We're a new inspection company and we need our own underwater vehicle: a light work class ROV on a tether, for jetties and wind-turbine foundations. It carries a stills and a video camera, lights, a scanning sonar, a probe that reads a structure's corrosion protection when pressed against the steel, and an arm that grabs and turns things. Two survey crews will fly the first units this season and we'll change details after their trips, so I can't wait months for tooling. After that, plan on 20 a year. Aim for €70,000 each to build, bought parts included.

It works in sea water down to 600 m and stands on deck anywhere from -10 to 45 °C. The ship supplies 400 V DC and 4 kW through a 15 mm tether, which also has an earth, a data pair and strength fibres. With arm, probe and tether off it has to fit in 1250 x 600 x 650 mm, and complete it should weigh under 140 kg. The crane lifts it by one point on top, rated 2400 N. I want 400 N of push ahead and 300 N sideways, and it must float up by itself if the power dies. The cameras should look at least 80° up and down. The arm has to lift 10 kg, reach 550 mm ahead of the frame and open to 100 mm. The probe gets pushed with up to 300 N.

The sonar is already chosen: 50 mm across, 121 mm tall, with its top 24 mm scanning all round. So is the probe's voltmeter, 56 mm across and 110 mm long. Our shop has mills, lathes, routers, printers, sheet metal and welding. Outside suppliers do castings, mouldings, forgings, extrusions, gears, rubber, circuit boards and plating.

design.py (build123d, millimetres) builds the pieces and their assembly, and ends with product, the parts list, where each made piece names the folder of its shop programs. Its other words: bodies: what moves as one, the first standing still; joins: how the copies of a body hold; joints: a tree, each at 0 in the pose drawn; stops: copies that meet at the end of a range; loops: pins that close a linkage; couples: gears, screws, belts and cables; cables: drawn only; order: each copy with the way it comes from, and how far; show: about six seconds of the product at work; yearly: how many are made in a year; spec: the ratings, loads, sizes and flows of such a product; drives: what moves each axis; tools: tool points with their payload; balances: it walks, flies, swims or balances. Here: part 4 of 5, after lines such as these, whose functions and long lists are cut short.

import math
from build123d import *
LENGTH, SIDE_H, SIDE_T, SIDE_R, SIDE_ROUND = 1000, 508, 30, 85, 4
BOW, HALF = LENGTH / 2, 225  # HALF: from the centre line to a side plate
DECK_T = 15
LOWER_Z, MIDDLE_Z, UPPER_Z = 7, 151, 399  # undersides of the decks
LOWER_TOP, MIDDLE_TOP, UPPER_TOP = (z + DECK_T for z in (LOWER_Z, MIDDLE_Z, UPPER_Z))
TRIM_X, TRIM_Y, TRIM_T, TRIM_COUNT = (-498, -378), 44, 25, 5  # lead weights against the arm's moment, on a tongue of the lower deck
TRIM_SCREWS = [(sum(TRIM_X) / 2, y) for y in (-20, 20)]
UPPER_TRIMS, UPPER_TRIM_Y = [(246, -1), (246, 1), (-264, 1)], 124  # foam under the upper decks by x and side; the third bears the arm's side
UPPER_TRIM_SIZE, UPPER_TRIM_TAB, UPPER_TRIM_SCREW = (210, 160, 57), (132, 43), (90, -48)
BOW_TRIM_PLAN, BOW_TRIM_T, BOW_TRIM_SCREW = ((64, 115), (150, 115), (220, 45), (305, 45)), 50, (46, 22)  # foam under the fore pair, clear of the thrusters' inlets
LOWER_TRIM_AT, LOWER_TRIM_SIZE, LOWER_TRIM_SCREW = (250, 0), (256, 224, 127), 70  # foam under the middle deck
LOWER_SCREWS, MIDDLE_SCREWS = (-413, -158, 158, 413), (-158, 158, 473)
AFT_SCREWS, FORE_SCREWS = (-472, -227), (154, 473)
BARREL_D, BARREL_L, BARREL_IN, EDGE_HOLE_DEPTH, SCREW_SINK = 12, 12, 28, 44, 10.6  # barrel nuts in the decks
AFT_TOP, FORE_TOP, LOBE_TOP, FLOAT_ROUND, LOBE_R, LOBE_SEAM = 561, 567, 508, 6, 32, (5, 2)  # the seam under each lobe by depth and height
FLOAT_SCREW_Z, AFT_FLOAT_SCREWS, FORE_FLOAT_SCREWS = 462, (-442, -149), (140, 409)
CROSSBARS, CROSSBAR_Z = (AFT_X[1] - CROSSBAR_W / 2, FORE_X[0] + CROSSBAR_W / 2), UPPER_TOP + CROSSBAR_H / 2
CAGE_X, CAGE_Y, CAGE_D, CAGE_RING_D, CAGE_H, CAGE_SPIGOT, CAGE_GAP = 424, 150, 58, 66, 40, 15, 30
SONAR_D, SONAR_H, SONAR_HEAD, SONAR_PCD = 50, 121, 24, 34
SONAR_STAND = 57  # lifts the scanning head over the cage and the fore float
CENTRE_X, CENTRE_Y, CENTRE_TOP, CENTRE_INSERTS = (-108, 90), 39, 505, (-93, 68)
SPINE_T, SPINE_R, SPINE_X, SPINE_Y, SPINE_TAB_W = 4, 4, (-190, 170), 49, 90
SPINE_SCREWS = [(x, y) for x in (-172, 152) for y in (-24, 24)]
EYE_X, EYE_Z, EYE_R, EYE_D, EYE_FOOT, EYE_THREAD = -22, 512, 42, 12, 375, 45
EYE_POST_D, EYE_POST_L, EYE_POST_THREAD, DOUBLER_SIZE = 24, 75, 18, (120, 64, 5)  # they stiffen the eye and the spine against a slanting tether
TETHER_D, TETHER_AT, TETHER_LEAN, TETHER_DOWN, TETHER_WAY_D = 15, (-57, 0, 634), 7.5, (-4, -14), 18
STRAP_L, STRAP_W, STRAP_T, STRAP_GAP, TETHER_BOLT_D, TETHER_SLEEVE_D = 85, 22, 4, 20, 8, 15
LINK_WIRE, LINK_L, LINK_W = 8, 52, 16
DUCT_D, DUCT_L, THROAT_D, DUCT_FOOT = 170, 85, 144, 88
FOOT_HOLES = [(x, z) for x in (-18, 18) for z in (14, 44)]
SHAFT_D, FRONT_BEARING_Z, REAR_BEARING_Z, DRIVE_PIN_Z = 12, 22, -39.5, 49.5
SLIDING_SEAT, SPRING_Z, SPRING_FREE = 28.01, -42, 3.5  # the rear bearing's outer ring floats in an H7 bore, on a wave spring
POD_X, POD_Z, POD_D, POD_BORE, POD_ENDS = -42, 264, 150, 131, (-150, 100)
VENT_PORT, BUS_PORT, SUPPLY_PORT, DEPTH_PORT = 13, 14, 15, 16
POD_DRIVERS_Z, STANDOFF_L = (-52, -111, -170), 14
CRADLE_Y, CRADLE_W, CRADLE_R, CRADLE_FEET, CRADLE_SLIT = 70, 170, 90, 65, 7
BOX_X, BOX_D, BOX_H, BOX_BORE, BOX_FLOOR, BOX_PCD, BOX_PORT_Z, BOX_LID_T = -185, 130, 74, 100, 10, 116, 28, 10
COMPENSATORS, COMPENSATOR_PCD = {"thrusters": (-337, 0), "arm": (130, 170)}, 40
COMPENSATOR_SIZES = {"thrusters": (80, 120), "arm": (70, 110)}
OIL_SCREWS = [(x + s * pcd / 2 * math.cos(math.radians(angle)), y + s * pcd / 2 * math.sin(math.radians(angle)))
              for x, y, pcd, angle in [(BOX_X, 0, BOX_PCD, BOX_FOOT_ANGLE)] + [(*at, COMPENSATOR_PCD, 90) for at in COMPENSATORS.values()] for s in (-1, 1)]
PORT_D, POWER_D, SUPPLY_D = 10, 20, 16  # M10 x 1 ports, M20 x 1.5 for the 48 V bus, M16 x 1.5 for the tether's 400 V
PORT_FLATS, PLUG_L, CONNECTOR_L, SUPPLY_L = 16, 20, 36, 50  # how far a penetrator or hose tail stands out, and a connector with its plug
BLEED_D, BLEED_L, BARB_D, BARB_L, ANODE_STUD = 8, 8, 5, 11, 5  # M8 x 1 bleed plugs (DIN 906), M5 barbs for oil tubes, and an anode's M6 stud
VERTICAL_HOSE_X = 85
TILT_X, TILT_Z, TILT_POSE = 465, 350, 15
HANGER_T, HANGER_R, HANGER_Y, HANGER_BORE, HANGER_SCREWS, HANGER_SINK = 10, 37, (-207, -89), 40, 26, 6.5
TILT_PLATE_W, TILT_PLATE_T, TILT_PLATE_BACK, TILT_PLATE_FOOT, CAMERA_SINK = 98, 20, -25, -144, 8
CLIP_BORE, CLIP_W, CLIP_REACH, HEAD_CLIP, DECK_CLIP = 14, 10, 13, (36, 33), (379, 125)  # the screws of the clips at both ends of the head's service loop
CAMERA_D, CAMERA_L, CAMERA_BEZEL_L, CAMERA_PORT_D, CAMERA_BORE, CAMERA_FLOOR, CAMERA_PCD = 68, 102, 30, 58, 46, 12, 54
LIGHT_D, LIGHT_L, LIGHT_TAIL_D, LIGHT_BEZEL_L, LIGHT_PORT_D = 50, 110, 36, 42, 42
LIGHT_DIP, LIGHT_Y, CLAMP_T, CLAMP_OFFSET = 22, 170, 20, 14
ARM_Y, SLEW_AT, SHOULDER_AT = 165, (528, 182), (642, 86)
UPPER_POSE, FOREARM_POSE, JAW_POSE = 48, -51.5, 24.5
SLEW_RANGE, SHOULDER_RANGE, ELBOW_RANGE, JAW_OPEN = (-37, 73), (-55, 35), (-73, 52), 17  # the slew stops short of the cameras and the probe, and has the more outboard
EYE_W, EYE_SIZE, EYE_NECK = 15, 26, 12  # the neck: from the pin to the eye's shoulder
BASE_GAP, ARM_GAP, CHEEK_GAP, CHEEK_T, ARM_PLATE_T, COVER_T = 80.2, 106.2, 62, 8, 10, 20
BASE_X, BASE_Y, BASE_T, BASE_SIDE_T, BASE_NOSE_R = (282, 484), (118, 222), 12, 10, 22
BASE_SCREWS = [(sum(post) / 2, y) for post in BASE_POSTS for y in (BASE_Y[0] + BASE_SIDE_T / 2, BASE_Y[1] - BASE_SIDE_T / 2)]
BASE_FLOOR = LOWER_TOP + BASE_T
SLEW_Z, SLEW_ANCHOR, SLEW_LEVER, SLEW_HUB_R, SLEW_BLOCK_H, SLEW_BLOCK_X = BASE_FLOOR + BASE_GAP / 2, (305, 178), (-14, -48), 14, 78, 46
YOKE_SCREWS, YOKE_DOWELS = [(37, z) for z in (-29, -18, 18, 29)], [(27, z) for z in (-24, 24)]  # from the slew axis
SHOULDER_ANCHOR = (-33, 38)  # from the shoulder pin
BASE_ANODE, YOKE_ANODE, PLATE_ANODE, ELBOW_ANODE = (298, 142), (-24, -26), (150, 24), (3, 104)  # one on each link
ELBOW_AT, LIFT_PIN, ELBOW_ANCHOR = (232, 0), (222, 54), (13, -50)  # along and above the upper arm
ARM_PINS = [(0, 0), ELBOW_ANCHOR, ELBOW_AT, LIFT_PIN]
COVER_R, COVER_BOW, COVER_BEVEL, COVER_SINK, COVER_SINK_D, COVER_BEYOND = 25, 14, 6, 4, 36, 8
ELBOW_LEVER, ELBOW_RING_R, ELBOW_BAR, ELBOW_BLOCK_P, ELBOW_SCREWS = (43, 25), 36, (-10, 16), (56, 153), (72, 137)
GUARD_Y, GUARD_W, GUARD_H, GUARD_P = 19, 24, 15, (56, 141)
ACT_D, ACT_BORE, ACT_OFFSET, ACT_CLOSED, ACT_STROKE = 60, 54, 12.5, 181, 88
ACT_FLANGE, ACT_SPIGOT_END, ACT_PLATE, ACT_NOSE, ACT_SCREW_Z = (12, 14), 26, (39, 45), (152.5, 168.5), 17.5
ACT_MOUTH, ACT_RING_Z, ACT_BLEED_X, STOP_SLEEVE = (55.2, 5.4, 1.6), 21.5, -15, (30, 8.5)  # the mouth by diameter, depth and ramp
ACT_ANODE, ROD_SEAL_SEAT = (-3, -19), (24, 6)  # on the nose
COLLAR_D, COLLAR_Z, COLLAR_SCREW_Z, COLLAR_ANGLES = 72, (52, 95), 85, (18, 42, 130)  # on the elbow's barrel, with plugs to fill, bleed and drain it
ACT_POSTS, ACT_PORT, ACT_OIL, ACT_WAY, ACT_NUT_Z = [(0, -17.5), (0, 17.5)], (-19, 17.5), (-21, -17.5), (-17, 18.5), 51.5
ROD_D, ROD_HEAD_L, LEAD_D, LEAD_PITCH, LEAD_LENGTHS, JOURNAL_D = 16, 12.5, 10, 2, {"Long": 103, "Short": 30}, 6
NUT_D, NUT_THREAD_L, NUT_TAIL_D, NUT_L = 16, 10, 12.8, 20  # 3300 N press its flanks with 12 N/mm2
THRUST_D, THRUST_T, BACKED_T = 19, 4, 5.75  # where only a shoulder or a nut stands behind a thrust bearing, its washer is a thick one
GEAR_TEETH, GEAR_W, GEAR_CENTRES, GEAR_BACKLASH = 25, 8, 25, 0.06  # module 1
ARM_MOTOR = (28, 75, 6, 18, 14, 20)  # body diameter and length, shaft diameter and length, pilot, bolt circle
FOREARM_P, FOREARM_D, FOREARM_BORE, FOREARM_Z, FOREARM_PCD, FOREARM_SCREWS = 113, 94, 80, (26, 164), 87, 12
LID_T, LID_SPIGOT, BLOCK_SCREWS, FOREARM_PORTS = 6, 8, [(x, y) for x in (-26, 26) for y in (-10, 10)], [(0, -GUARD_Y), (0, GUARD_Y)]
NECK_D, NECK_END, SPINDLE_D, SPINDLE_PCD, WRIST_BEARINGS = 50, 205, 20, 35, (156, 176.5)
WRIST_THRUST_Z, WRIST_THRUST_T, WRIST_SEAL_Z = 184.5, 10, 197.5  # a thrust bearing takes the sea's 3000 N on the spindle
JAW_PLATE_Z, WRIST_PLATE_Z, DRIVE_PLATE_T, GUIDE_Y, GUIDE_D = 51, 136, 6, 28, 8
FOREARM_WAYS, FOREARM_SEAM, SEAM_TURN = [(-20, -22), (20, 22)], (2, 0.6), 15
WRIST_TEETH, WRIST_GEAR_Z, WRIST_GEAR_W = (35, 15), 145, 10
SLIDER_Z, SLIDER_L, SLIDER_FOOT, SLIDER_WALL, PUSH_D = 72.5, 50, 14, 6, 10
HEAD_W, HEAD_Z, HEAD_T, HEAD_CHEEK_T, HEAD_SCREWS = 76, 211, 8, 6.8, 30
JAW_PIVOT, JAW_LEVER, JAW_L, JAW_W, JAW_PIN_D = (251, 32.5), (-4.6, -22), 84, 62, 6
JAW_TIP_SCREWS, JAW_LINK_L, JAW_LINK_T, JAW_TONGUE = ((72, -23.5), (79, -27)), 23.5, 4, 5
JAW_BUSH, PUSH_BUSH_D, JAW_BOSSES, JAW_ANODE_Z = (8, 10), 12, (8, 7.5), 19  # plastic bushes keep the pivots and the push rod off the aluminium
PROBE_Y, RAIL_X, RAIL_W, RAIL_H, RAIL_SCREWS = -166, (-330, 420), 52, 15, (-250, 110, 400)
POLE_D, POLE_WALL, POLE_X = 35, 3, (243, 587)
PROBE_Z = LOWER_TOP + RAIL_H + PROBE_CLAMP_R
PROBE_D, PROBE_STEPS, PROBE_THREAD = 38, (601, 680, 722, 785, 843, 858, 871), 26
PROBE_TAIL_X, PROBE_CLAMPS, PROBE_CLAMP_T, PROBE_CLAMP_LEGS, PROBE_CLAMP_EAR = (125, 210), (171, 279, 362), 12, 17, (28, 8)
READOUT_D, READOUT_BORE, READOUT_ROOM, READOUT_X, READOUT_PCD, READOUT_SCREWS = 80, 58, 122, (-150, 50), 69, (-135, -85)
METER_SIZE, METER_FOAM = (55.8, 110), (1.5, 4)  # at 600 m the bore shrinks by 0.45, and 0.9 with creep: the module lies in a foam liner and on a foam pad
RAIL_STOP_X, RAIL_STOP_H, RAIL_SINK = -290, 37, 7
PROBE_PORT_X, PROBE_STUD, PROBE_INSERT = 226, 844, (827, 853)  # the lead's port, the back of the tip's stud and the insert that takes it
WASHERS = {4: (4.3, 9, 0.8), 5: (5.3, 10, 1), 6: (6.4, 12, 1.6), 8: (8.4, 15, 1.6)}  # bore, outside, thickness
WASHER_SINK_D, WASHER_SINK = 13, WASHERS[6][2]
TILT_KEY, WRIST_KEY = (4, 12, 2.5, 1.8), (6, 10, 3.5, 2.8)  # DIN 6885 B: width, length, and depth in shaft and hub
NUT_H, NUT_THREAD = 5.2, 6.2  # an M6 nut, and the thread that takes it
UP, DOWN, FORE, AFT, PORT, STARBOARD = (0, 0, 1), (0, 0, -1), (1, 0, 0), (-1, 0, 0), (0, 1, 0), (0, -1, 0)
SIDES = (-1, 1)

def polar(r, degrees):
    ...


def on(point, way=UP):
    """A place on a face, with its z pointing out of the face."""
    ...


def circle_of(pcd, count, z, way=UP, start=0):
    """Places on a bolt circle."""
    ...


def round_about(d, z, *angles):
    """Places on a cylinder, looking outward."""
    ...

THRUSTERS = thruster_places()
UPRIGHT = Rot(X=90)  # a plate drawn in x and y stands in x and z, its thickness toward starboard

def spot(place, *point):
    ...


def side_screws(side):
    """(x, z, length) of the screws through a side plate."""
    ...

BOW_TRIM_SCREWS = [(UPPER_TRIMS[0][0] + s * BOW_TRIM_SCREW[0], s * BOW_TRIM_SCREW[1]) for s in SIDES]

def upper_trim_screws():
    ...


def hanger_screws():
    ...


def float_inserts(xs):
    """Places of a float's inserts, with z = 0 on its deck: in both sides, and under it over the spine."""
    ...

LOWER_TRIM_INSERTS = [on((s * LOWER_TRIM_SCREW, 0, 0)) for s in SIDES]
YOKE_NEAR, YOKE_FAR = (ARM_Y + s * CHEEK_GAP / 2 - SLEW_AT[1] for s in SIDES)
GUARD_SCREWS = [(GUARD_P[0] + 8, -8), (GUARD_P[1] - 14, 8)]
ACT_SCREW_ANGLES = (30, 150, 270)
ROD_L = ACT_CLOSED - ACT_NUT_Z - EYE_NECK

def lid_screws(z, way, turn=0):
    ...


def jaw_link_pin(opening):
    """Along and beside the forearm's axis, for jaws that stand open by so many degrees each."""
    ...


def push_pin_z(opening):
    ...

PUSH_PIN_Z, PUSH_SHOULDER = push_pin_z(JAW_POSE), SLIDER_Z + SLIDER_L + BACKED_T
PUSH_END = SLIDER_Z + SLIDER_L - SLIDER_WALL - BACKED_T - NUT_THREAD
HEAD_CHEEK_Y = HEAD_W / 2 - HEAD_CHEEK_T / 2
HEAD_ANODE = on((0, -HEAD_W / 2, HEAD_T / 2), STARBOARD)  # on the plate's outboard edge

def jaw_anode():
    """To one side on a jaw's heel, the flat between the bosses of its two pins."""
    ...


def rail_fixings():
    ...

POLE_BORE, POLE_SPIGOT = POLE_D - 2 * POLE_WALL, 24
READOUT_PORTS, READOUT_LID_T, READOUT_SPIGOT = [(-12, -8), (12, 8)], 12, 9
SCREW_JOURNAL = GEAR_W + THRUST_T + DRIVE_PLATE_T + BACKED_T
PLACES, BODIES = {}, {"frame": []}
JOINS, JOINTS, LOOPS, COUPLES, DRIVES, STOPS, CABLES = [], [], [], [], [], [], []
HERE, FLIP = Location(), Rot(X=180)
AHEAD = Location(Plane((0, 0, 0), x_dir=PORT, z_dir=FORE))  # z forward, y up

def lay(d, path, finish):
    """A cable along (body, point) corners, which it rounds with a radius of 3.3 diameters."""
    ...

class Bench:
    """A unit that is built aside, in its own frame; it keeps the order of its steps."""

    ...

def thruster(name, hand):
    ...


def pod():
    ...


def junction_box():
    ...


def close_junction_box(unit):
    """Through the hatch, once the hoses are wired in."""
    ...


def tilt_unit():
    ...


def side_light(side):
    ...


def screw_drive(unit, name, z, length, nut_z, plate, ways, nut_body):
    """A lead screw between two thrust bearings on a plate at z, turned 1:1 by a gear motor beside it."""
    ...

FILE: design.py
def actuator(name, parent, anchor, end, offset):
    """Pinned to `parent` at anchor and to the link `name` at end; offset: from the barrel's axis to the rod's.

    The motor's 3 N m push 3300 N at 5 mm/s, and its driver limits this to 3500 N. A joint is rated on its shortest lever.
    The barrel is full of oil at the sea's pressure, so depth puts no load on the rod.
    """
    barrel, rod, out = f"{name} barrel", f"{name} rod", (end - anchor).length - ACT_CLOSED
    unit = Bench(f"{name} actuator", Location(Plane(anchor, x_dir=offset, z_dir=end - anchor)), barrel)
    centre, eye_bush = Pos(X=-ACT_OFFSET), on((-EYE_W / 2, 0, 0), FORE)
    tail = unit.put("Actuator tail", centre)
    unit.put("Eye bush", eye_bush, press=tail, travel=20)
    unit.put("O-ring 50x2", centre * Pos(Z=ACT_RING_Z + 1.3))
    lead = unit.plug(on((*ACT_PORT, ACT_FLANGE[0]), DOWN)), unit.plug(on((*ACT_OIL, ACT_FLANGE[0]), DOWN), "Oil barb", BARB_L)
    unit.wire(3, (*ACT_PORT, ACT_FLANGE[0] + 8), (*ACT_PORT, 28), (*ACT_WAY, 36), (*ACT_WAY, 95), (-19.5, 12.4, 112))
    for x, y in ACT_POSTS:
        unit.put("Plate spacer", Pos(x, y, ACT_SPIGOT_END))
    drive = Bench(f"{name} drive", unit.at, barrel)
    motor = screw_drive(drive, name, ACT_PLATE[0], "Long", ACT_NUT_Z + out, "Actuator plate", [(6, *ACT_WAY)], rod)
    unit.take(drive, UP)
    unit.screws(4, 25, *[on((x, y, ACT_PLATE[1])) for x, y in ACT_POSTS])
    plunger = unit.put("Actuator rod", Pos(Z=ACT_NUT_Z + out), body=rod)
    shell = Bench(f"{name} shell", unit.at, barrel)
    tube = shell.put("Elbow barrel" if name == "elbow" else "Actuator barrel", centre)
    shell.put("Bleed plug", centre * Pos(ACT_BLEED_X, 0, ACT_NOSE[1]), travel=12)
    for place in round_about(COLLAR_D, COLLAR_SCREW_Z, *COLLAR_ANGLES) * (name == "elbow"):
        shell.put("Bleed plug", centre * place, travel=12)
    shell.put("Rod bush", Pos(Z=ACT_NOSE[0] + 0.5), press=tube)
    shell.put("Rod seal", Pos(Z=ACT_NOSE[1] - ROD_SEAL_SEAT[1]), press=tube)
    shell.put("Small anode", centre * Pos(*ACT_ANODE, ACT_NOSE[1]), travel=12)
    unit.take(shell, UP)
    unit.screws(3, 8, *[centre * place for place in round_about(ACT_D, ACT_SCREW_Z, *ACT_SCREW_ANGLES)])
    closed = -0.75
    if name == "shoulder":
        closed = ACT_NOSE[1] + STOP_SLEEVE[1] + EYE_NECK - ACT_CLOSED
        sleeve = unit.put("Stop sleeve", Pos(Z=ACT_NOSE[1] + out - closed), body=rod, travel=20, glue=plunger)  # retaining compound; it bears on the eye's shoulder
        STOPS.append({"joint": name, "at": SHOULDER_RANGE[1], "between": [sleeve, tube]})
    eye = Bench(f"{name} eye", unit.at * Pos(Z=ACT_CLOSED + out), rod)
    eye.put("Eye bush", eye_bush, travel=20, press=eye.put("Rod eye"))
    eye.put("O-ring 10x1.5", Pos(Z=-EYE_NECK - 1), DOWN)
    unit.take(eye, UP)
    unit.joint(barrel, parent, axis=FORE)
    unit.joint(rod, barrel, (0, 0, ACT_NOSE[0]), kind="slide", range=[closed - out, ACT_STROKE + 0.5 - out])
    LOOPS.append({"between": [rod, name], "at": end, "axis": unit.way(FORE)})
    return unit, motor, lead


UPPER = Pos(SHOULDER_AT[0], ARM_Y, SHOULDER_AT[1]) * Rot(Y=-UPPER_POSE) * UPRIGHT  # x along the upper arm, y above it, z inboard
ELBOW = UPPER * Pos(*ELBOW_AT) * Rot(Z=FOREARM_POSE - UPPER_POSE)  # x along the forearm, y above it
FOREARM = ELBOW * Location(Plane((0, FOREARM_P, 0), x_dir=PORT, z_dir=FORE))


def forearm():
    unit = Bench("forearm", FOREARM, "elbow")
    neck = unit.put("Wrist neck")
    rings = [unit.bearing(6804, z, way, "wrist", neck) for z, way in zip(WRIST_BEARINGS, (DOWN, UP))]
    unit.put("Pinion bush", Pos(GEAR_CENTRES, 0, WRIST_BEARINGS[0]), DOWN, travel=20, press=neck)
    unit.put("Wrist thrust bearing", Pos(Z=WRIST_THRUST_Z))
    unit.put("Wrist support ring", Pos(Z=WRIST_SEAL_Z - 2))
    unit.put("Wrist seal", Pos(Z=WRIST_SEAL_Z), press=neck)
    spindle = unit.put("Spindle", body="wrist")
    JOINS.extend([ring, spindle, "press"] for ring in rings)
    unit.put("Shim ring", Pos(Z=WRIST_BEARINGS[0] - 1), DOWN, "wrist")
    unit.put("Wrist key", Pos(SPINDLE_D / 2 - WRIST_KEY[2], 0, WRIST_GEAR_Z), FORE, "wrist", 20)
    gear = unit.put("Wrist gear", Pos(Z=WRIST_GEAR_Z), DOWN, "wrist")
    unit.put("Spindle circlip", Pos(Z=WRIST_GEAR_Z - 1.25), DOWN, "wrist")
    unit.steps[-1]["in_place"] = "opened"
    unit.put("O-ring 76x2", Pos(Z=WRIST_BEARINGS[0] + 4.1), DOWN)
    front = WRIST_PLATE_Z + DRIVE_PLATE_T
    for s in SIDES:
        unit.put("Guide spacer", Pos(0, s * GUIDE_Y, front), DOWN)
    drive, flange = Bench("wrist drive", FOREARM, "elbow"), Pos(GEAR_CENTRES, 0, WRIST_PLATE_Z)
    drive.put("Wrist drive plate", Pos(Z=WRIST_PLATE_Z))
    motor = [drive.put("Wrist gear motor", flange, DOWN), drive.put("Wrist motor shaft", flange, body="wrist motor", along=True)]
    drive.screws(3, 10, *[on((GEAR_CENTRES, s * ARM_MOTOR[5] / 2, front)) for s in SIDES])
    pinion = drive.put("Wrist pinion", Pos(GEAR_CENTRES, 0, WRIST_GEAR_Z + 0.3), body="wrist motor", glue=motor[1])
    unit.take(drive, DOWN)
    for s in SIDES:
        unit.put("Guide rod", Pos(Y=s * GUIDE_Y), DOWN)
    unit.joint("wrist", "elbow", (0, 0, WRIST_BEARINGS[1]))
    unit.joint("wrist motor", "elbow", (GEAR_CENTRES, 0, WRIST_PLATE_Z))
    COUPLES.append({"follows": "wrist motor", "drive": "wrist", "ratio": -WRIST_TEETH[0] / WRIST_TEETH[1], "between": [pinion, gear]})
    DRIVES.append({"joint": "wrist", "by": motor, "rated": 10, "peak": 14, "speed": 60})

    # The slider doesn't turn; the push rod turns in it with the jaw head.
    stroke = [push_pin_z(opening) - PUSH_PIN_Z for opening in (0, JAW_POSE + JAW_OPEN)]
    grip, swivel = Bench("jaw drive", FOREARM, "elbow"), Bench("slider", FOREARM, "jaw slider")
    motor = screw_drive(grip, "jaw", JAW_PLATE_Z, "Short", SLIDER_Z, "Jaw drive plate", [(10, *way) for way in FOREARM_WAYS], "jaw slider")
    swivel.put("Slider", Pos(Z=SLIDER_Z), glue="Short screw nut-1")  # thread-locked against the screw's torque
    inside = SLIDER_Z + SLIDER_L - SLIDER_WALL - BACKED_T
    swivel.put("Backed thrust bearing", Pos(Z=inside), FORE)
    swivel.put("Backed thrust bearing", Pos(Z=SLIDER_Z + SLIDER_L))
    push = swivel.put("Push rod", body="jaws")
    swivel.put("Nut M6", Pos(Z=inside - NUT_H), DOWN, "jaws", 7.5)
    grip.take(swivel, UP)
    unit.take(grip, DOWN)
    unit.screws(4, 12, *[on((0, s * GUIDE_Y, JAW_PLATE_Z), DOWN) for s in SIDES])
    unit.put("Forearm tube", Rot(Z=SEAM_TURN), DOWN)
    unit.screws(3, 10, *lid_screws(FOREARM_Z[1] + 4, UP))
    lid = Bench("forearm lid", FOREARM, "elbow")
    lid.put("Forearm lid")
    lid.put("O-ring 76x2", Pos(Z=FOREARM_Z[0] + 3.8))
    leads = [lid.plug(on((x, y, ELBOW_BAR[1]), DOWN)) for x, y in FOREARM_PORTS]
    for s, way, end in zip(SIDES, FOREARM_WAYS, (124, 76)):  # to the jaw motor and the wrist motor
        lid.wire(3, (0, s * GUARD_Y, ELBOW_BAR[1] + 8), (0, s * GUARD_Y, 36), (*way, 47), (*way, end - 14), (s * 22, s * 13, end))
    unit.take(lid, DOWN)
    unit.screws(3, 12, *lid_screws(FOREARM_Z[0] - LID_T, DOWN))
    unit.joint("jaws", "wrist", (0, 0, HEAD_Z), kind="slide", range=stroke)
    unit.joint("jaw slider", "elbow", (0, GUIDE_Y, SLIDER_Z), kind="slide", range=stroke)
    LOOPS.append({"between": ["jaws", "jaw slider"], "at": unit.point(0, 0, SLIDER_Z + SLIDER_L - SLIDER_WALL / 2), "axis": unit.way(UP)})
    DRIVES.append({"joint": "jaws", "by": motor, "rated": 1500, "peak": 2800, "speed": 5})

    unit.body = "wrist"
    unit.put("O-ring 10x2", Pos(Z=HEAD_Z - 1.35))
    head, half = Bench("jaw head", FOREARM, "wrist"), HEAD_W / 2 - HEAD_CHEEK_T
    head.put("Push bush", Pos(Z=HEAD_Z), travel=20, press=head.put("Head plate", Pos(Z=HEAD_Z)))
    head.put("Small anode", Pos(Z=HEAD_Z) * HEAD_ANODE, travel=12)
    for s in SIDES:
        head.put("Head cheek", Location(Plane((0, s * half, HEAD_Z + HEAD_T), x_dir=(-s, 0, 0), z_dir=(0, s, 0))), UP, travel=30)
        head.screws(4, 16, *[on((t * HEAD_SCREWS, s * HEAD_CHEEK_Y, HEAD_Z), DOWN) for t in SIDES])
    unit.take(head, UP)
    unit.screws(4, 12, *circle_of(SPINDLE_PCD, 4, HEAD_Z + HEAD_T, start=45))
    unit.put("Link pin", on((0, -7, PUSH_PIN_Z), PORT), body="jaws", travel=20, press=push)
    z, x = jaw_link_pin(JAW_POSE)
    for s, name in zip(SIDES, ("lower", "upper")):
        jaw, link = f"{name} jaw", f"{name} link"
        unit.put("Jaw link", Location(Plane((0, s * (JAW_TONGUE / 2 + 0.2), PUSH_PIN_Z), x_dir=(s * x, 0, z - PUSH_PIN_Z), z_dir=(0, s, 0))), body=link, travel=20)
        place = Location(Plane((s * JAW_PIVOT[1], 0, JAW_PIVOT[0]), x_dir=UP, z_dir=(0, s, 0))) * Rot(Z=JAW_POSE)
        finger = Bench(jaw, unit.at * place, jaw)
        blade = finger.put("Jaw")
        for t in SIDES:
            finger.put("Jaw bush", on((0, 0, t * (JAW_W / 2 + 0.1 - JAW_BUSH[1])), (0, 0, t)), travel=20, press=blade)
        finger.put("Small anode", jaw_anode(), travel=12)
        unit.take(finger, spot(place, *FORE) - place.position, 160)
        unit.put("Jaw pin", place * Pos(*JAW_LEVER), body=jaw, travel=70)
        unit.screws(4, 10, *[place * on((*JAW_LEVER, t * half), (0, 0, t)) for t in SIDES], body=jaw)
        unit.screws(3, 8, *[place * on((*tip, t * JAW_W / 2), (0, 0, t)) for tip in JAW_TIP_SCREWS for t in SIDES], body=jaw)
        unit.put("Pivot pin", place, travel=80)
        unit.washered(4, 12, *[place * on((0, 0, t * HEAD_W / 2), (0, 0, t)) for t in SIDES])
        unit.joint(jaw, "wrist", (s * JAW_PIVOT[1], 0, JAW_PIVOT[0]), (0, s, 0), range=[-JAW_POSE, JAW_OPEN])
        unit.joint(link, "jaws", (0, s * (JAW_TONGUE + JAW_LINK_T) / 2, PUSH_PIN_Z), PORT)
        LOOPS.append({"between": [link, jaw], "at": unit.point(s * x, s * (JAW_TONGUE + JAW_LINK_T) / 2, z), "axis": unit.way(PORT)})
    return unit, leads


def elbow():
    unit, leads = forearm()
    unit.body, local = "elbow", FOREARM.inverse() * ELBOW
    unit.put("Elbow block", way=DOWN)
    unit.screws(6, 25, *[on((x, y, ELBOW_BAR[0] + 10), DOWN) for x, y in BLOCK_SCREWS])
    for s in SIDES:
        unit.put("Hose guard", Pos(-FOREARM_P, s * GUARD_Y, ELBOW_BAR[0]), DOWN)
        unit.screws(3, 16, *[on((p - FOREARM_P, s * GUARD_Y + y, ELBOW_BAR[0] - GUARD_H + 5), DOWN) for p, y in GUARD_SCREWS])
    ram, motor, lead = actuator("elbow", "shoulder", spot(UPPER, *ELBOW_ANCHOR, ACT_OFFSET), spot(ELBOW, *ELBOW_LEVER, ACT_OFFSET), STARBOARD)
    for s, cheek in zip(SIDES, ("Outboard elbow cheek", "Inboard elbow cheek")):
        face = local * on((0, 0, s * (CHEEK_GAP / 2 + CHEEK_T)), (0, 0, s))
        out = spot(face, *UP) - face.position
        if s > 0:
            unit.put("Eye pin", local * Pos(*ELBOW_LEVER), out, travel=70)
            unit.put("Spacer 36", local * Pos(*ELBOW_LEVER, -CHEEK_GAP / 2), out, travel=70)
            unit.take(ram, out, 120)
            unit.put("Spacer 10.8", local * on((*ELBOW_LEVER, CHEEK_GAP / 2), DOWN), out, travel=30)
        unit.put("Pivot bush", face, travel=20, press=unit.put(cheek, local * Pos(Z=s * CHEEK_GAP / 2), out, travel=30))
        unit.screws(5, 12, *[local * on((sum(ELBOW_BAR) / 2, p, s * (CHEEK_GAP / 2 + CHEEK_T - 5)), (0, 0, s)) for p in ELBOW_SCREWS])
    unit.washered(6, 16, *[local * on((*ELBOW_LEVER, s * (CHEEK_GAP / 2 + CHEEK_T)), (0, 0, s)) for s in SIDES])
    unit.put("Anode", local * on((*ELBOW_ANODE, -CHEEK_GAP / 2 - CHEEK_T), DOWN), travel=12)
    DRIVES.append({"joint": "elbow", "by": motor, "rated": 60, "peak": 70, "speed": 5.7})
    return unit, [lead] + leads


def yoke():
    unit, half = Bench("yoke", Pos(*SLEW_AT, SLEW_Z), "slew"), SLEW_BLOCK_H / 2
    block = unit.put("Slew block")
    unit.put("Anode", on((SLEW_BLOCK_X, *YOKE_ANODE), FORE), travel=12)
    for s in SIDES:
        unit.put("Pivot bush", on((0, 0, s * half), (0, 0, s)), travel=20, press=block)
    ram, motor, slew_lead = actuator("slew", "frame", Vector(*SLEW_ANCHOR, SLEW_Z + ACT_OFFSET), unit.point(*SLEW_LEVER, ACT_OFFSET), UP)
    DRIVES.append({"joint": "slew", "by": motor, "rated": 70, "peak": 80, "speed": 5.7})
    unit.take(ram, AFT, 80)
    unit.put("Lever pin", Pos(*SLEW_LEVER, half - 60), travel=70, press=block, glue=block)  # retaining compound
    eye = Vector(SHOULDER_AT[0] + SHOULDER_ANCHOR[0], ARM_Y, SHOULDER_AT[1] + SHOULDER_ANCHOR[1])
    ram, motor, lift_lead = actuator("shoulder", "slew", eye - (0, ACT_OFFSET, 0), spot(UPPER, *LIFT_PIN, ACT_OFFSET), STARBOARD)
    DRIVES.append({"joint": "shoulder", "by": motor, "rated": 100, "peak": 120, "speed": 5.7})
    eye -= unit.point(0, 0, 0)
    for s, y in ((1, YOKE_FAR), (-1, YOKE_NEAR)):
        out, face = (0, s, 0), y + s * CHEEK_T
        if s < 0:
            unit.put("Eye pin", on(eye, out), travel=70)
            unit.put("Spacer 36", on((eye.X, YOKE_FAR, eye.Z), out), travel=70)
            unit.take(ram, out, 120)
            unit.put("Spacer 10.8", on((eye.X, YOKE_NEAR, eye.Z), PORT), out, travel=30)
        cheek = unit.put("Yoke cheek", Pos(Y=max(y, face)) * UPRIGHT, out, travel=30)
        unit.put("Pivot bush", on((SHOULDER_AT[0] - SLEW_AT[0], face, SHOULDER_AT[1] - SLEW_Z), out), travel=20, press=cheek)
        for x, z in YOKE_DOWELS:
            unit.put("Yoke dowel", on((x, y - s * CHEEK_T, z), out), travel=20, press=block)
        unit.screws(4, 16, *[on((x, face, z), out) for x, z in YOKE_SCREWS])
    unit.washered(6, 16, *[on((eye.X, y + s * CHEEK_T, eye.Z), (0, s, 0)) for s, y in zip(SIDES, (YOKE_NEAR, YOKE_FAR))])
    return unit, [slew_lead, lift_lead]


def arm():
    unit, top = Bench("arm"), BASE_FLOOR + BASE_GAP
    unit.put("Base plate", Pos(*SLEW_AT, LOWER_TOP))
    unit.put("Anode", Pos(*BASE_ANODE, BASE_FLOOR), travel=12)
    for at in (SLEW_AT, SLEW_ANCHOR):
        unit.put("Base pin", Pos(*at, SLEW_Z))
        unit.put("Washer M6", on((*at, LOWER_TOP), DOWN))
        unit.screws(6, 20, on((*at, LOWER_TOP - 1.6), DOWN))
    unit.put("Spacer 45", Pos(*SLEW_ANCHOR, BASE_FLOOR))
    shoulder, leads = yoke()
    unit.take(shoulder, UP)
    unit.put("Spacer 20", on((*SLEW_ANCHOR, top), DOWN), UP)
    for y, way in ((BASE_Y[0] + BASE_SIDE_T, STARBOARD), (BASE_Y[1], PORT)):
        unit.put("Base side", Pos(BASE_X[0], y, BASE_FLOOR) * UPRIGHT, way)
    unit.put("Base plate", Pos(*SLEW_AT, top))
    unit.screws(6, 25, *[on((x, y, top + BASE_T)) for x, y in BASE_SCREWS])
    unit.put("Washer M6", Pos(*SLEW_ANCHOR, top + BASE_T))
    unit.put("Slew cap", Pos(*SLEW_AT, top + BASE_T))
    unit.screws(6, 20, Pos(*SLEW_ANCHOR, top + BASE_T + 1.6))
    unit.screws(6, 25, Pos(*SLEW_AT, top + BASE_T + 6.6))
    unit.body, gap = "shoulder", ARM_GAP / 2
    unit.put("Shoulder pin", UPPER)
    unit.put("Arm pin", UPPER * Pos(*LIFT_PIN))
    unit.put("Spacer 13", UPPER * Pos(Z=-gap), PORT)
    unit.put("Spacer 58", UPPER * Pos(*LIFT_PIN, -gap), PORT)
    unit.put("Arm plate", UPPER * Pos(Z=-gap - ARM_PLATE_T), PORT)
    for pin in (ELBOW_ANCHOR, ELBOW_AT):
        unit.put("Arm pin", UPPER * Pos(*pin))
    unit.put("Spacer 58", UPPER * Pos(*ELBOW_ANCHOR, -gap))
    unit.put("Spacer 13", UPPER * Pos(*ELBOW_AT, -gap))
    lower, more = elbow()
    unit.take(lower, STARBOARD)
    for pin, length in zip(ARM_PINS, (13, 33, 13, 33)):
        unit.put(f"Spacer {length}", UPPER * Pos(*pin, gap - length))
    inboard = Bench("inboard plate", UPPER * Pos(Z=gap), "shoulder")
    inboard.put("Arm plate")
    inboard.put("Anode", on((*PLATE_ANODE, 0), DOWN), travel=12)
    unit.take(inboard, STARBOARD)
    for s, cover in zip(SIDES, ("Outboard cover", "Inboard cover")):
        unit.put(cover, UPPER * Pos(Z=s * (gap + ARM_PLATE_T)), (0, -s, 0))
        for pin in ARM_PINS:
            seat = UPPER * on((*pin, s * (gap + ARM_PLATE_T)), (0, 0, s))
            unit.put("Cover sleeve", seat, travel=25)
            unit.screws(6, 30, seat * Pos(Z=COVER_T - COVER_SINK))
    unit.joint("slew", "frame", (*SLEW_AT, SLEW_Z), range=SLEW_RANGE)
    unit.joint("shoulder", "slew", UPPER.position, STARBOARD, range=SHOULDER_RANGE)
    unit.joint("elbow", "shoulder", ELBOW.position, STARBOARD, range=ELBOW_RANGE)
    return unit, leads + more


def probe():
    unit = Bench("probe rail", Pos(0, PROBE_Y, LOWER_TOP))
    pole = Bench("probe", Location(Plane((0, PROBE_Y, PROBE_Z), x_dir=DOWN, z_dir=FORE)))
    pole.put("Probe pole")
    for piece, way in (("Probe body", UP), ("Probe tail", DOWN), ("Probe grip", DOWN), ("Probe sleeve", UP)):
        pole.put(piece, way=way)
    for z in PROBE_CLAMPS[::-1]:
        collar = Pos(Z=z - PROBE_CLAMP_T / 2) * Rot(Z=90)
        pole.put("Probe clamp", collar, DOWN, travel=260, clamp="Probe pole-1" if z > POLE_X[0] else "Probe grip-1")
        pole.screws(4, 20, collar * on((*PROBE_CLAMP_EAR, PROBE_CLAMP_T / 2), PORT))
    for z in (POLE_X[0] + 12, POLE_X[1] - 12):
        pole.put("Set screw M5x5", round_about(POLE_BORE - 0.3 + 10, z, 90)[0], travel=10)
    pole.put("Reference electrodes", Pos(Z=PROBE_STEPS[1] + 16))
    nose = Bench("probe nose", pole.at)
    contact, back = Bench("probe contact", pole.at), PROBE_INSERT[0]
    insert = contact.put("Probe insert", press=nose.put("Probe nose"))
    contact.put("Solder lug", Pos(Z=back) * FLIP)
    contact.screws(3, 8, on((0, 0, back - 0.5), DOWN))
    contact.put("Potting", Pos(Z=back) * FLIP, glue=insert)
    contact.steps[-1]["in_place"] = "poured"
    nose.take(contact, DOWN)
    nose.put("Probe tip")
    pole.take(nose, UP)
    leads = [pole.plug(round_about(PROBE_D - 3.2, PROBE_PORT_X, 270)[0], "Taper penetrator")]  # the pole floods; the cores pass through it unbroken
    pole.wire(1.5, (0, -10, PROBE_PORT_X), (0, 0, PROBE_PORT_X), (0, 0, back - 38), (3.6, 0, back - 26), (3.6, 0, back - 6))
    pole.wire(1.5, (2, -10, PROBE_PORT_X), (2, -4, PROBE_PORT_X), (2, -4, PROBE_STEPS[1] + 16))
    meter = Bench("readout", Pos(0, PROBE_Y, LOWER_TOP + RAIL_H + READOUT_D / 2) * AHEAD)
    meter.put("Readout housing")
    meter.put("Meter liner", Pos(Z=READOUT_X[1] - READOUT_ROOM))
    meter.put("Meter pad", Pos(Z=READOUT_X[1] - READOUT_ROOM))
    meter.put("Voltmeter module", Pos(Z=READOUT_X[1] - READOUT_SPIGOT - METER_SIZE[1]))
    lid = Bench("readout lid", meter.at * Pos(Z=READOUT_X[1]))
    lid.put("Readout lid")
    lid.put("O-ring 54x2", Pos(Z=-4.7), DOWN)
    leads += [lid.plug(on((x, y, READOUT_LID_T))) for x, y in READOUT_PORTS]
    for x, y in READOUT_PORTS:
        lid.wire(3, (x, y, READOUT_LID_T - 8), (x, y, -READOUT_SPIGOT))
    meter.take(lid, UP)
    meter.screws(4, 20, *circle_of(READOUT_PCD, 4, READOUT_X[1] + READOUT_LID_T, start=45))
    unit.put("Probe rail")
    unit.take(pole, UP)
    unit.take(meter, UP)
    unit.put("Rail stop", Pos(RAIL_STOP_X - PROBE_CLAMP_T / 2, 0, RAIL_H) * AHEAD, UP)
    for x, y, d in rail_fixings():
        unit.screws(d, 4 * d, on((x, y, RAIL_SINK), DOWN))
    return unit, leads


def deck(piece, z, xs):
    unit = Bench(piece.lower())
    unit.put(piece, Pos(Z=z))
    for k, (x, side) in enumerate((x, side) for x in xs for side in SIDES):
        unit.put("Barrel nut", Pos(x, side * (HALF - BARREL_IN), z + DECK_T / 2), DOWN, travel=20, along=k > 0)
    return unit


def float_block(piece, z, inserts, at=(0, 0)):
    unit = Bench(piece.lower(), Pos(*at, z))
    block = unit.put(piece)
    for place in inserts:
        unit.put("Float insert", place, travel=30, glue=block)
    return unit, block


LEADS = {}


def middle_deck():
    unit = deck("Middle deck", MIDDLE_Z, MIDDLE_SCREWS)
    housing, LEADS["pod"] = pod()
    unit.take(housing, UP)
    unit.washered(8, 45, *[on((POD_X + s * CRADLE_FEET, t * CRADLE_Y, MIDDLE_Z), DOWN) for s in SIDES for t in SIDES])
    for name, at in THRUSTERS.items():
        if "vertical" not in name:
            drive, LEADS[name] = thruster(name, 1 if "port" in name else -1)
            unit.take(drive, UP)
            unit.washered(5, 25, *[at * on((x, -DUCT_FOOT - DECK_T, z), STARBOARD) for x, z in FOOT_HOLES])
    return unit


def upper_decks():
    unit = Bench("upper decks")
    spine, under = unit.put("Spine", Pos(Z=UPPER_Z)), UPPER_Z - SPINE_T - DOUBLER_SIZE[2]
    unit.put("Eye doubler", Pos(EYE_X, 0, under), DOWN, weld=spine)  # TIG, all round, so that no sea water stands between them
    unit.put(f"Grommet {TETHER_WAY_D}", Pos(*TETHER_DOWN, UPPER_Z), travel=10, snap=spine)
    for name, hand in (("vertical starboard", -1), ("vertical port", 1)):
        drive, LEADS[name] = thruster(name, hand)
        unit.take(drive, (0, hand, 0))
        unit.screws(5, 12, *[drive.at * on((x, -DUCT_FOOT - SPINE_T, z), STARBOARD) for x, z in FOOT_HOLES])
    eye, legs = Bench("lift eye"), [EYE_X + s * EYE_R for s in SIDES]
    eye.put("Lift eye", Pos(EYE_X, 0, EYE_Z))
    for x in legs:
        eye.put("Eye post", Pos(x, 0, UPPER_Z), DOWN)
    unit.take(eye, UP)
    for x in legs:
        unit.put("Nut M12", on((x, 0, under), DOWN))
    unit.take(float_block("Centre float", UPPER_Z, [on((x, 0, 0), DOWN) for x in CENTRE_INSERTS])[0], UP)
    unit.screws(8, 20, *[on((x, 0, UPPER_Z - SPINE_T), DOWN) for x in CENTRE_INSERTS])
    unit.take(deck("Aft deck", UPPER_Z, AFT_SCREWS), UP)
    bow = deck("Fore deck", UPPER_Z, FORE_SCREWS)
    head, LEADS["tilt"] = tilt_unit()
    bow.take(head, DOWN)
    bow.washered(5, 20, *[on((x, y, UPPER_TOP - HANGER_SINK)) for x, y in hanger_screws()])
    clip = Location(Plane((*DECK_CLIP, UPPER_Z), x_dir=AFT, z_dir=DOWN))
    bow.put("Cable clip", clip, travel=20)
    bow.screws(5, 12, clip * Pos(Z=2))
    bow.put("Sonar stand", Pos(CAGE_X, CAGE_Y, UPPER_TOP))
    sonar = Bench("sonar", Pos(CAGE_X, CAGE_Y, UPPER_TOP + SONAR_STAND))
    sonar.put("Sonar body")
    sonar.put("Sonar head", Pos(Z=SONAR_H - SONAR_HEAD), along=True)
    LEADS["sonar"] = sonar.plug(on((0, 0, 0), DOWN))
    bow.take(sonar, UP)
    bow.washered(5, 80, *[on((CAGE_X + s * SONAR_PCD / 2, CAGE_Y, UPPER_Z), DOWN) for s in SIDES])
    unit.take(bow, FORE)
    stern, block = float_block("Aft float", UPPER_TOP, float_inserts(AFT_FLOAT_SCREWS))
    stern.put("Crossbar", Pos(X=CROSSBARS[0]), DOWN, travel=40, glue=block)
    unit.take(stern, UP)
    lobes, block = float_block("Fore float", UPPER_TOP, float_inserts(FORE_FLOAT_SCREWS))
    lobes.put("Crossbar", Pos(X=CROSSBARS[1]), DOWN, travel=40, glue=block)
    for side in SIDES:
        lobes.put("Cage", Pos(CAGE_X, side * CAGE_Y, LOBE_TOP - UPPER_TOP) * Rot(Z=45), glue=block)
    unit.take(lobes, UP)
    unit.screws(8, 35, *[on((x, y, UPPER_Z - SPINE_T), DOWN) for x, y in SPINE_SCREWS])
    height = UPPER_TRIM_SIZE[2]
    for x, side in UPPER_TRIMS:
        unit.put("Upper trim float", Pos(x, side * UPPER_TRIM_Y, UPPER_Z - height / 2) * Rot(X=90 - side * 90), DOWN)
    unit.washered(6, 70, *[on((x, y, UPPER_Z - height), DOWN) for x, y in upper_trim_screws()])
    unit.put("Bow trim float", Pos(Z=UPPER_Z - height - BOW_TRIM_T), DOWN)
    unit.washered(6, 120, *[on((x, y, UPPER_Z - height - BOW_TRIM_T), DOWN) for x, y in BOW_TRIM_SCREWS])
    return unit


TETHER = Pos(*TETHER_AT) * Rot(Y=-TETHER_LEAN)  # origin on the termination's pin


def vehicle():
    unit = deck("Lower deck", LOWER_Z, LOWER_SCREWS)
    under = lambda points: [on((x, y, LOWER_Z + WASHER_SINK), DOWN) for x, y in points]
    limb, LEADS["arm"] = arm()
    unit.take(limb, UP)
    unit.washered(6, 40, *under(BASE_SCREWS))
    rail, LEADS["probe"] = probe()
    unit.take(rail, UP)
    unit.washered(6, 25, *under((x, PROBE_Y) for x in RAIL_SCREWS))
    box, LEADS["box"] = junction_box()
    unit.take(box, UP)
    for name, piece, fitting in zip(COMPENSATORS, ("Thruster compensator", "Compensator"), ("Hose tail", "Oil manifold")):
        oil = Bench(f"{name} compensator", Pos(*COMPENSATORS[name], LOWER_TOP))
        oil.put(piece)
        LEADS[f"{name} oil"] = oil.plug(round_about(COMPENSATOR_SIZES[name][0], BOX_PORT_Z, 0)[0], fitting)
        if name == "thrusters":  # the level switch's two wires leave in the hose
            oil.pair(1.2, *[(COMPENSATOR_SIZES[name][0] / 2 + x, 0, BOX_PORT_Z) for x in (PLUG_L, -12)], across=PORT)
        unit.take(oil, UP)
    unit.washered(6, 30, *under(OIL_SCREWS))
    for side, piece in zip(SIDES, ("Starboard side", "Port side")):
        plate = Bench(piece.lower())
        plate.put(piece, Pos(Y=side * HALF) * UPRIGHT)
        lamp, LEADS[side] = side_light(side)
        plate.take(lamp, (0, -side, 0))
        screws = [(length, on((x, side * (HALF + SIDE_T - SCREW_SINK), z), (0, side, 0))) for x, z, length in side_screws(side)]
        plate.washered(8, *screws.pop())
        unit.take(plate, (0, side, 0))
        if side < 0:
            unit.take(middle_deck(), PORT, 700)
            foam = float_block("Lower trim float", MIDDLE_Z, LOWER_TRIM_INSERTS, LOWER_TRIM_AT)[0]
            unit.take(foam, FORE, 250)
            unit.washered(8, 35, *[foam.at * place * Pos(Z=DECK_T) for place in LOWER_TRIM_INSERTS])
            unit.take(upper_decks(), UP, 400)
        for length, place in screws:
            unit.washered(8, length, place)
        for x in CROSSBARS:  # a sleeve like the tether's bears the side plate, so that the screw doesn't bend
            unit.put("Tether sleeve", on((x, side * HALF, CROSSBAR_Z), (0, side, 0)), travel=40)
            unit.washered(8, 40, on((x, side * (HALF + STRAP_GAP), CROSSBAR_Z), (0, side, 0)))
    close_junction_box(unit)
    for k in range(TRIM_COUNT):
        unit.put("Trim weight", Pos(Z=LOWER_TOP + k * TRIM_T), (-1, 0, 0))
    unit.washered(6, 150, *under(TRIM_SCREWS))
    for x, y in TRIM_SCREWS:
        unit.put("Washer M6", Pos(x, y, LOWER_TOP + TRIM_COUNT * TRIM_T), travel=30)
        unit.put("Lock nut M6", Pos(x, y, LOWER_TOP + TRIM_COUNT * TRIM_T + WASHERS[6][2]), travel=30)
    hang = TETHER_SLEEVE_D / 2 - LINK_L / 2
    lower = unit.put("Chain link", TETHER * Pos(Z=hang - LINK_L) * Rot(Z=90), linked="Lift eye-1")
    unit.steps[-1]["in_place"] = "opened"
    unit.put("Chain link", TETHER * Pos(Z=hang), linked=lower)
    unit.steps[-1]["in_place"] = "opened"
    unit.put("Tether sleeve", TETHER * on((0, -STRAP_GAP / 2, 0), PORT), body="termination", travel=30)
    fork = Bench("termination", TETHER, "termination")
    socket = fork.put("Termination", Pos(Z=STRAP_L))
    for y in (-STRAP_GAP / 2, STRAP_GAP / 2 + STRAP_T):
        fork.put("Termination strap", Pos(Y=y) * UPRIGHT, DOWN, weld=socket)  # TIG
    unit.take(fork, spot(TETHER, *UP) - TETHER.position)
    outside = STRAP_GAP / 2 + STRAP_T
    unit.put("Tether bolt", TETHER * on((0, -outside, 0), STARBOARD), body="termination", travel=42)
    unit.put("Lock nut M8", TETHER * on((0, outside, 0), PORT), body="termination", travel=20)
    fork.joint("termination", "frame", axis=PORT, slack=True, holds_by="load")
    return unit


ORDER = vehicle().steps


# ================================================================ harness
def cable(d, start, *corners, end=None, finish="black rubber"):
    """From one connector round corners to another. A corner is a point on the frame, or (body, point); a number stands for the point so far out of the connector."""
    out = lambda plug, reach: (plug[0], plug[1] + plug[2] * reach)
    path = [out(start, 0)]
    for k, corner in enumerate(corners):
        if isinstance(corner, (int, float)):
            path.append(out(end if k else start, corner))
        else:
            body, point = corner if isinstance(tuple(corner)[0], str) else ("frame", corner)
            path.append((body, Vector(point)))
    lay(d, path + [out(end, 0)], finish)

def harness():
    box, pod_ports, (tilt, stills, video, lamp) = LEADS["box"], LEADS["pod"], LEADS["tilt"]
    (slew, slew_oil), (lift, lift_oil), (bend, bend_oil), *hand = LEADS["arm"]
    floor, high, low = LOWER_TOP + BOX_PORT_Z, UPPER_Z - 14, MIDDLE_Z - 10
    x, y = TETHER_DOWN
    surface = ("frame", Vector(-133, 0, 914), Vector(0.45, 0, -0.9).normalized())
    supply = pod_ports[SUPPLY_PORT][1]
    cable(TETHER_D, surface, (-100, 0, 860), spot(TETHER, 0, 0, 185), spot(TETHER, 0, 0, 76), (-16, -6, 650), (x, y, 575), (x, y, 352), (-160, y, 352), (-160, 90, supply.Z), (-160, supply.Y + 50, supply.Z), 50,
          end=pod_ports[SUPPLY_PORT], finish="#d81414 plastic")
    cable(8, LEADS["thrusters oil"], end=box["oil"])
    for name in THRUSTERS:  # oil-filled hoses
        start, (_, port, out) = LEADS[name], box[name]
        drop = Vector(VERTICAL_HOSE_X, start[1].Y, start[1].Z) if "vertical" in name else start[1]
        down = [(drop.X, drop.Y, low - 6), port + out * 45 + Vector(0, 0, 45), 45] if "aft" in name else [(drop.X, drop.Y, floor), 30]
        cable(9, start, *[drop] * ("vertical" in name), *down, end=box[name])
    x, _, z = pod_ports[BUS_PORT][1]
    cable(13, pod_ports[BUS_PORT], (x, 186, z), (x, 186, floor + 20), 65, end=box["bus"])

    def from_pod(port, lane, *corners, end, d=6):
        x, _, z = pod_ports[port][1]
        cable(d, pod_ports[port], (x, lane, z), *[(x, lane, low)] * (port > 6), *corners, end=end)

    def under_deck(port, rank, y, *corners, end, z=high):
        """Up to the fore deck, across behind its trim floats, and forward at y."""
        lane, across = 176 + 7 * rank, 104 + 7 * rank
        from_pod(port, lane, (across, lane, z), *[(across, y, z)] * (abs(y - lane) > 30), *corners, end=end)

    under_deck(1, 0, -218, (350, -218, high), (370, -200, 350), 24, end=LEADS[-1])
    under_deck(0, 1, -211, (348, -211, high), 24, end=tilt)
    under_deck(5, 5, 211, (372, 211, high), (392, CAGE_Y + 12, 358), 24 + SONAR_STAND, end=LEADS["sonar"])
    under_deck(6, 6, 218, (364, 218, high), (392, LIGHT_Y, high + 4), 10, end=LEADS[1])

    # The head's three leads run side by side through both clips; the loop between these is longer than their gap ever gets.
    head, loop = Pos(TILT_X, 0, TILT_Z) * Rot(Y=TILT_POSE), CLIP_BORE / 2 + 1
    for port, end, y, z in ((2, lamp, 211, high - 15), (3, video, 218, high - 8), (4, stills, 211, high - 8)):
        dx, dz = polar(3.6, 120 * port)
        x, level = DECK_CLIP[0] - CLIP_REACH + dx, UPPER_Z - loop + dz
        on_head = lambda across, drop=0: ("tilt", spot(head, TILT_PLATE_BACK - loop + dx, across, HEAD_CLIP[1] - CLIP_REACH + dz - drop))
        under_deck(port, port, y, (140, y, z), (x, y, z), (x, DECK_CLIP[1] + 28, level), (x, DECK_CLIP[1] - 24, level), (x + 14, 102, 322 + dz), (424 + dx, 84, 316 + dz),
                   on_head(HEAD_CLIP[0] + 26), on_head(HEAD_CLIP[0] - 22), 26, end=end, z=z)

    meter_in, probe_lead, meter_out = LEADS["probe"][1], LEADS["probe"][0], LEADS["probe"][2]
    from_pod(7, 162, (112, 162, low), (112, -110, low - 10), 32, end=meter_out, d=5)
    cable(4.3, probe_lead, 15, (150, -214, 60), (-118, -211, 60), (-118, -205, 100), (112, -205, 100), 30, end=meter_in)
    from_pod(8, 168, (270, 168, low), (340, 153, low), (548, 153, low), ("slew", (584, 165, low - 8)), 22, end=lift, d=4.3)
    from_pod(9, 174, (250, 174, low - 5), (280, 214, low), (548, 214, low), ("slew", (580, 177, low - 4)), ("slew", (580, 177, 56)), 17, end=bend, d=4.3)
    from_pod(10, 180, (215, 180, low), 50, end=slew)
    for port, lane, end in zip((11, 12), (188, 194), hand):
        y, side = end[1].Y, ARM_Y - end[1].Y
        run = 148 if side > 0 else 209
        from_pod(port, lane, (270, lane, low), (340, run, low), (548, run, low), ("slew", (582, y, low - 4)), ("slew", (582, y, 90)), ("shoulder", spot(UPPER, 6, 17, side)), ("shoulder", spot(UPPER, 130, 0, side)),
                 ("shoulder", spot(UPPER, 222, 26, side)), ("elbow", spot(ELBOW, -19.5, 46, side)), 15.5, end=end, d=4.3)

    # Oil tubes, 4 x 2.5, from the arm's compensator to the three actuators
    body, tip, out = LEADS["arm oil"]
    tap = lambda k: (body, tip + Vector(0, 5 * k, 0), out)
    cable(4, tap(0), 40, 25, end=slew_oil)
    cable(4, tap(-1), 22, (262, 150, low + 5), (340, 158, low + 5), (548, 158, low + 5), ("slew", (578, 171, low)), 14, end=lift_oil)
    cable(4, tap(1), 22, (262, 219, low), (548, 219, low), ("slew", (586, 171, low - 14)), ("slew", (586, 171, 72)), 30, end=bend_oil)


harness()


# ================================================================ what each piece is
GREY, YELLOW, BLACK = "#c4c6c8 plastic", "#d4d61c paint", "#26282a paint"
ALUMINIUM, STAINLESS, ACETAL = "aluminium 6061-T6", "stainless steel 316", "acetal (POM)"
MADE = [
    ("HDPE", GREY, ["Starboard side", "Port side", "Lower deck", "Middle deck", "Aft deck", "Fore deck", "Pod cradle", "Sonar stand"]),
    ("foam", YELLOW, ["Aft float", "Fore float", "Centre float"]),  # syntactic foam of 350 kg/m3, rated to 1000 m, under polyurethane paint
    ("foam", "#c4c6c8 paint", ["Upper trim float", "Bow trim float", "Lower trim float"]),  # the same foam
    (ACETAL, GREY, ["Tilt hanger", "Tilt plate", "Probe nose"]),
    (ACETAL, "#56585a plastic", ["Light clamp"]),
    (ACETAL, "#8e9092 plastic", ["Probe body", "Probe clamp", "Rail stop"]),
    (ACETAL, "#1e2022 plastic", ["Junction box", "Hose guard", "Probe sleeve", "Probe grip", "Readout housing"]),
    ("HDPE", "#2c2e30 plastic", ["Inboard cover", "Outboard cover"]),
    ("acrylic", "clear", ["Junction lid"]),
    ("ASA", "#1c4a9c plastic", ["Duct"]),
    ("ASA", "#d0860c plastic", ["Hub cone"]),
    ("aluminium A356", "#d0860c paint", ["Right propeller", "Left propeller"]),  # investment-cast, T6, powder-coated
    (STAINLESS, "stainless steel", ["Spine", "Eye post", "Eye doubler", "Float insert", "Cage", "Termination", "Termination strap", "Guide rod", "Probe tip", "Probe insert"]),
    (STAINLESS, "chrome", ["Thruster shaft", "Tilt shaft", "Actuator rod", "Spindle"]),  # ground and hard-chromed where the seals run
    (STAINLESS, "stainless steel", ["Base pin", "Arm pin", "Shoulder pin", "Eye pin", "Jaw pin", "Pivot pin", "Rod eye", "Crossbar"]),  # duplex 2205: yield 450 N/mm2, and under 300 HV, so the anodes do it no harm
    (STAINLESS, "blackened steel", ["Lift eye"]),  # cold-drawn bar
    (ALUMINIUM, "aluminium", ["Thruster housing", "Tail cap", "Pod tube", "Pod cup", "Pod lid", "Bearing plate", "Tilt motor plate", "Wrist drive plate", "Slider", "Heat shoe"]),
    ("aluminium 7075-T6", "aluminium", ["Actuator plate", "Jaw drive plate"]),
    (ALUMINIUM, "#c4c6c8 anodised", ["Tilt arm"]),
    (ALUMINIUM, "#8c8f91 anodised", ["Probe pole", "Probe tail"]),
    (ALUMINIUM, "#74787a anodised", ["Light body", "Light bezel"]),
    (ALUMINIUM, "#505456 anodised", ["Video camera body"]),
    ("aluminium 6063-T6", "dark grey anodised", ["Probe rail"]),
    ("aluminium 5052-H32", "aluminium", ["Tray"]),
    (ALUMINIUM, "black anodised", [
        "Tilt cap", "Tilt housing", "Stills camera body", "Stills bezel", "Video bezel", "Centre light body", "Centre light bezel", "Base plate", "Base side", "Slew cap", "Slew block", "Yoke cheek", "Arm plate",
        "Inboard elbow cheek", "Outboard elbow cheek", "Elbow block", "Actuator barrel", "Elbow barrel", "Actuator tail", "Cover sleeve", "Forearm tube", "Forearm lid", "Wrist neck", "Head plate", "Head cheek", "Jaw", "Readout lid"]),
    ("case-hardening steel 16MnCr5", "steel", ["Screw gear", "Motor gear", "Wrist gear", "Wrist pinion"]),
    ("phosphor bronze", "bronze", ["Push rod", "Jaw link"]),
    ("FR4", "green", ["Driver board", "Control board", "Fuse board"]),
]
SHARED = {"Stills camera body": "camera_body", "Video camera body": "camera_body", "Centre light body": "light_body", "Centre light bezel": "light_bezel"}
PIECES = {name: {"folder": SHARED.get(name, name.lower().replace(" ", "_")), "material": material, "finish": finish} for material, finish, names in MADE for name in names}


def thread(male, d, pitch, start, end):
    """start and end: points, or heights on the piece's axis."""
    return {"male": male, "d": d, "pitch": pitch, **{key: (0, 0, at) if isinstance(at, (int, float)) else at for key, at in (("from", start), ("to", end))}}


def tapped(d, pitch, depth, places):
    return [thread(False, d, pitch, place.position, spot(place, 0, 0, -depth)) for place in places]


def unit(name, material, finish, grams, *threads):
    return {"bought": name, "material": material, "finish": finish, "grams": grams, "threads": list(threads)}


for names, threads in (
        (("Light body", "Centre light body"), [thread(True, 45, 1.5, 3 - LIGHT_BEZEL_L, 15 - LIGHT_BEZEL_L)]),
        (("Light bezel", "Centre light bezel"), [thread(False, 45, 1.5, -LIGHT_BEZEL_L, 16 - LIGHT_BEZEL_L)]),
        (("Stills camera body", "Video camera body"), [thread(True, 62, 1.5, 3 - CAMERA_BEZEL_L, 15 - CAMERA_BEZEL_L)]),
        (("Stills bezel", "Video bezel"), [thread(False, 62, 1.5, -CAMERA_BEZEL_L, 16 - CAMERA_BEZEL_L)]),
        (("Actuator rod",), [thread(False, 12, 1, ROD_L - 2, ROD_L - 17)]), (("Rod eye",), [thread(True, 12, 1, -14, -26)]),
        (("Push rod",), [thread(True, 6, 1, PUSH_END, PUSH_END + 7)]),
        (("Guide rod",), [thread(True, 5, 0.8, WRIST_BEARINGS[0] - 4, WRIST_BEARINGS[0] + 9)]),
        (("Wrist neck",), tapped(5, 0.8, 13, [on((0, s * GUIDE_Y, WRIST_BEARINGS[0]), DOWN) for s in SIDES])),
        (("Probe body",), [thread(True, PROBE_THREAD, 1.5, PROBE_STEPS[1] + 3, PROBE_STEPS[1] + 16)]),
        (("Probe sleeve",), [thread(False, PROBE_THREAD, 1.5, z, z + way * 18) for z, way in ((PROBE_STEPS[1], 1), (PROBE_STEPS[3], -1))]),
        (("Probe nose",), [thread(True, PROBE_THREAD, 1.5, PROBE_STEPS[3] - 3, PROBE_STEPS[3] - 16)]),
        (("Probe insert",), [thread(False, 6, 1, PROBE_INSERT[1], PROBE_INSERT[1] - 11)]),
        (("Eye post",), [thread(False, EYE_D, 1.75, 0, EYE_POST_THREAD)]),
        (("Lift eye",), [thread(True, EYE_D, 1.75, (s * EYE_R, 0, EYE_FOOT - EYE_Z), (s * EYE_R, 0, EYE_FOOT - EYE_Z + EYE_THREAD)) for s in SIDES]),
        (("Probe tip",), [thread(True, 6, 1, PROBE_STEPS[5] - 2, PROBE_STUD)]),
        (("Probe tail",), [thread(True, PROBE_THREAD, 1.5, PROBE_TAIL_X[1] - 3, PROBE_TAIL_X[1] - 16)]),
        (("Probe grip",), [thread(False, PROBE_THREAD, 1.5, PROBE_TAIL_X[1], PROBE_TAIL_X[1] - 18)])):
    for name in names:
        PIECES[name]["threads"] = threads

THRUSTER_MOTOR = "frameless brushless motor 60 x 42, bore 33, 48 V, 2.3 N m in oil, 3000 rpm, Hall sensors"
SENSORS = "battery-free multi-turn absolute encoder (SSI) on the rotor"  # the driver commutates by it, so a lead has seven cores and a screen; each axis knows its place when the power comes on
ARM_GEAR_MOTOR = f"brushless planetary gear motor 28 mm, 24 V, 150 rpm, 3 N m, for use in oil, {SENSORS}"
WRIST_GEAR_MOTOR = f"brushless planetary gear motor 28 mm, 24 V, 25 rpm, 4.5 N m, {SENSORS}"
TILT_GEAR_MOTOR = f"brushless self-locking gear motor 36 mm, 24 V, 4 rpm, 6 N m, {SENSORS}"
SONAR = "scanning sonar 50 mm, 12 V 3 W, RS-485, 750 m"
PORT_THREAD = thread(True, PORT_D, 1, 0, -8)
for name in PLACES:  # screws that go into plastics are locked by a nylon patch
    kind, _, size = name.rpartition(" ")
    if kind in ("Screw", "Set screw", "O-ring") and name not in PIECES:
        PIECES[name] = {"bought": f"ORING {size}", "material": "rubber NBR", "finish": "black rubber"} if kind == "O-ring" else {
            "bought": f"{'ISO4762' if kind == 'Screw' else 'ISO4026'} {size} A4 with thread lock", "material": STAINLESS, "finish": "stainless steel"}
    elif kind == "Grommet":
        PIECES[name] = unit(f"snap-in grommet for a {size} mm hole", "rubber NBR", "black rubber", 0.3)
    elif kind == "Spacer":
        PIECES[name] = unit(f"round spacer, bore 16.2, outside 19, {size} long, acetal", ACETAL, "#6e7072 plastic", round(float(size) / 9))
    elif name.startswith("Bearing 6"):
        PIECES[name] = {"bought": f"BEARING {name.split()[1]}"}
for name, size in (("Nut M6", "ISO4032 M6 with thread lock"), ("Lock nut M6", "ISO7040 M6"), ("Lock nut M8", "ISO7040 M8"), ("Nut M12", "ISO4032 M12 with thread lock"), ("Washer M4", "ISO7089 M4"), ("Washer M5", "ISO7089 M5"), ("Washer M6", "ISO7089 M6"), ("Propeller nut", "DIN1587 M8 with thread lock"), ("Duct screw", "TAPPING 4.2x16"),
                   ("Lid screw", "ISO4762 M5x20 A4 with nylon patch"), ("Tether bolt", "ISO7380 M8x40 A4"),
                   ("Drive pin", "ISO2338 3x20"), ("Yoke dowel", "ISO2338 6x16"), ("Lever pin", "ISO2338 16x60")):
    PIECES[name] = {"bought": size, "material": STAINLESS, "finish": "stainless steel"}
for length, reach in LEAD_LENGTHS.items():
    screw = f"lead screw Tr10 x 2 of 42CrMo4, quenched and tempered, {reach} long, end machined, with bronze nut {NUT_L} long"
    PIECES[f"{length} lead screw"] = unit(screw, "alloy steel 42CrMo4", "steel", round(reach / 2 + 5), thread(True, 6, 1, 1 - SCREW_JOURNAL, -SCREW_JOURNAL - NUT_THREAD))
    PIECES[f"{length} screw nut"] = unit(screw, "phosphor bronze", "bronze", 15, thread(True, NUT_D, 1, 0, NUT_THREAD_L))
PIECES.update({
    "Barrel nut": unit("cross dowel barrel nut M8, 12 x 12, slotted, A4", STAINLESS, "stainless steel", 6, thread(False, 8, 1.25, (0, -6, 0), (0, 6, 0))),
    "Link pin": unit("hardened dowel pin 4 m6 x 14, stainless, ISO 8734", "stainless steel 420", "stainless steel", 1.4),
    "Duct insert": {"bought": "INSERT M5x10"},
    "Washer M8": unit("small washer ISO 7092 M8, 8.4 x 15 x 1.6, A4", STAINLESS, "stainless steel", 1.5),
    "Large washer M5": unit("large washer ISO 7093 M5, 5.3 x 15 x 1.2, A4", STAINLESS, "stainless steel", 1.4),
    "Propeller washer": unit("anodised aluminium washer 8.4 x 22 x 2", ALUMINIUM, "#1c4a9c anodised", 1.8),
    "Wave spring": {**unit(f"nested wave spring for a 28 mm bore, free height {SPRING_FREE}, 180 N at {REAR_BEARING_Z - SPRING_Z}", "spring steel", "blackened steel", 1), "flexible": True},  # more than the 150 N of thrust astern
    "Standoff": unit("hexagon standoff M3 x 14, male and female", "brass C360", "nickel", 2.5, thread(True, 3, 0.5, 0, -5), thread(False, 3, 0.5, STANDOFF_L, STANDOFF_L - 8)),
    "Key": unit("parallel key DIN 6885 B 4 x 4 x 12, A4", STAINLESS, "stainless steel", 1.5),  # 70 N/mm2 on its flank at 9 N m
    "Wrist key": unit("parallel key DIN 6885 B 6 x 6 x 10, C45", "steel C45", "steel", 2.8),  # 52 N/mm2 at 14 N m
    "Shim ring": unit("shim ring DIN 988 20 x 24 x 1", STAINLESS, "stainless steel", 1),
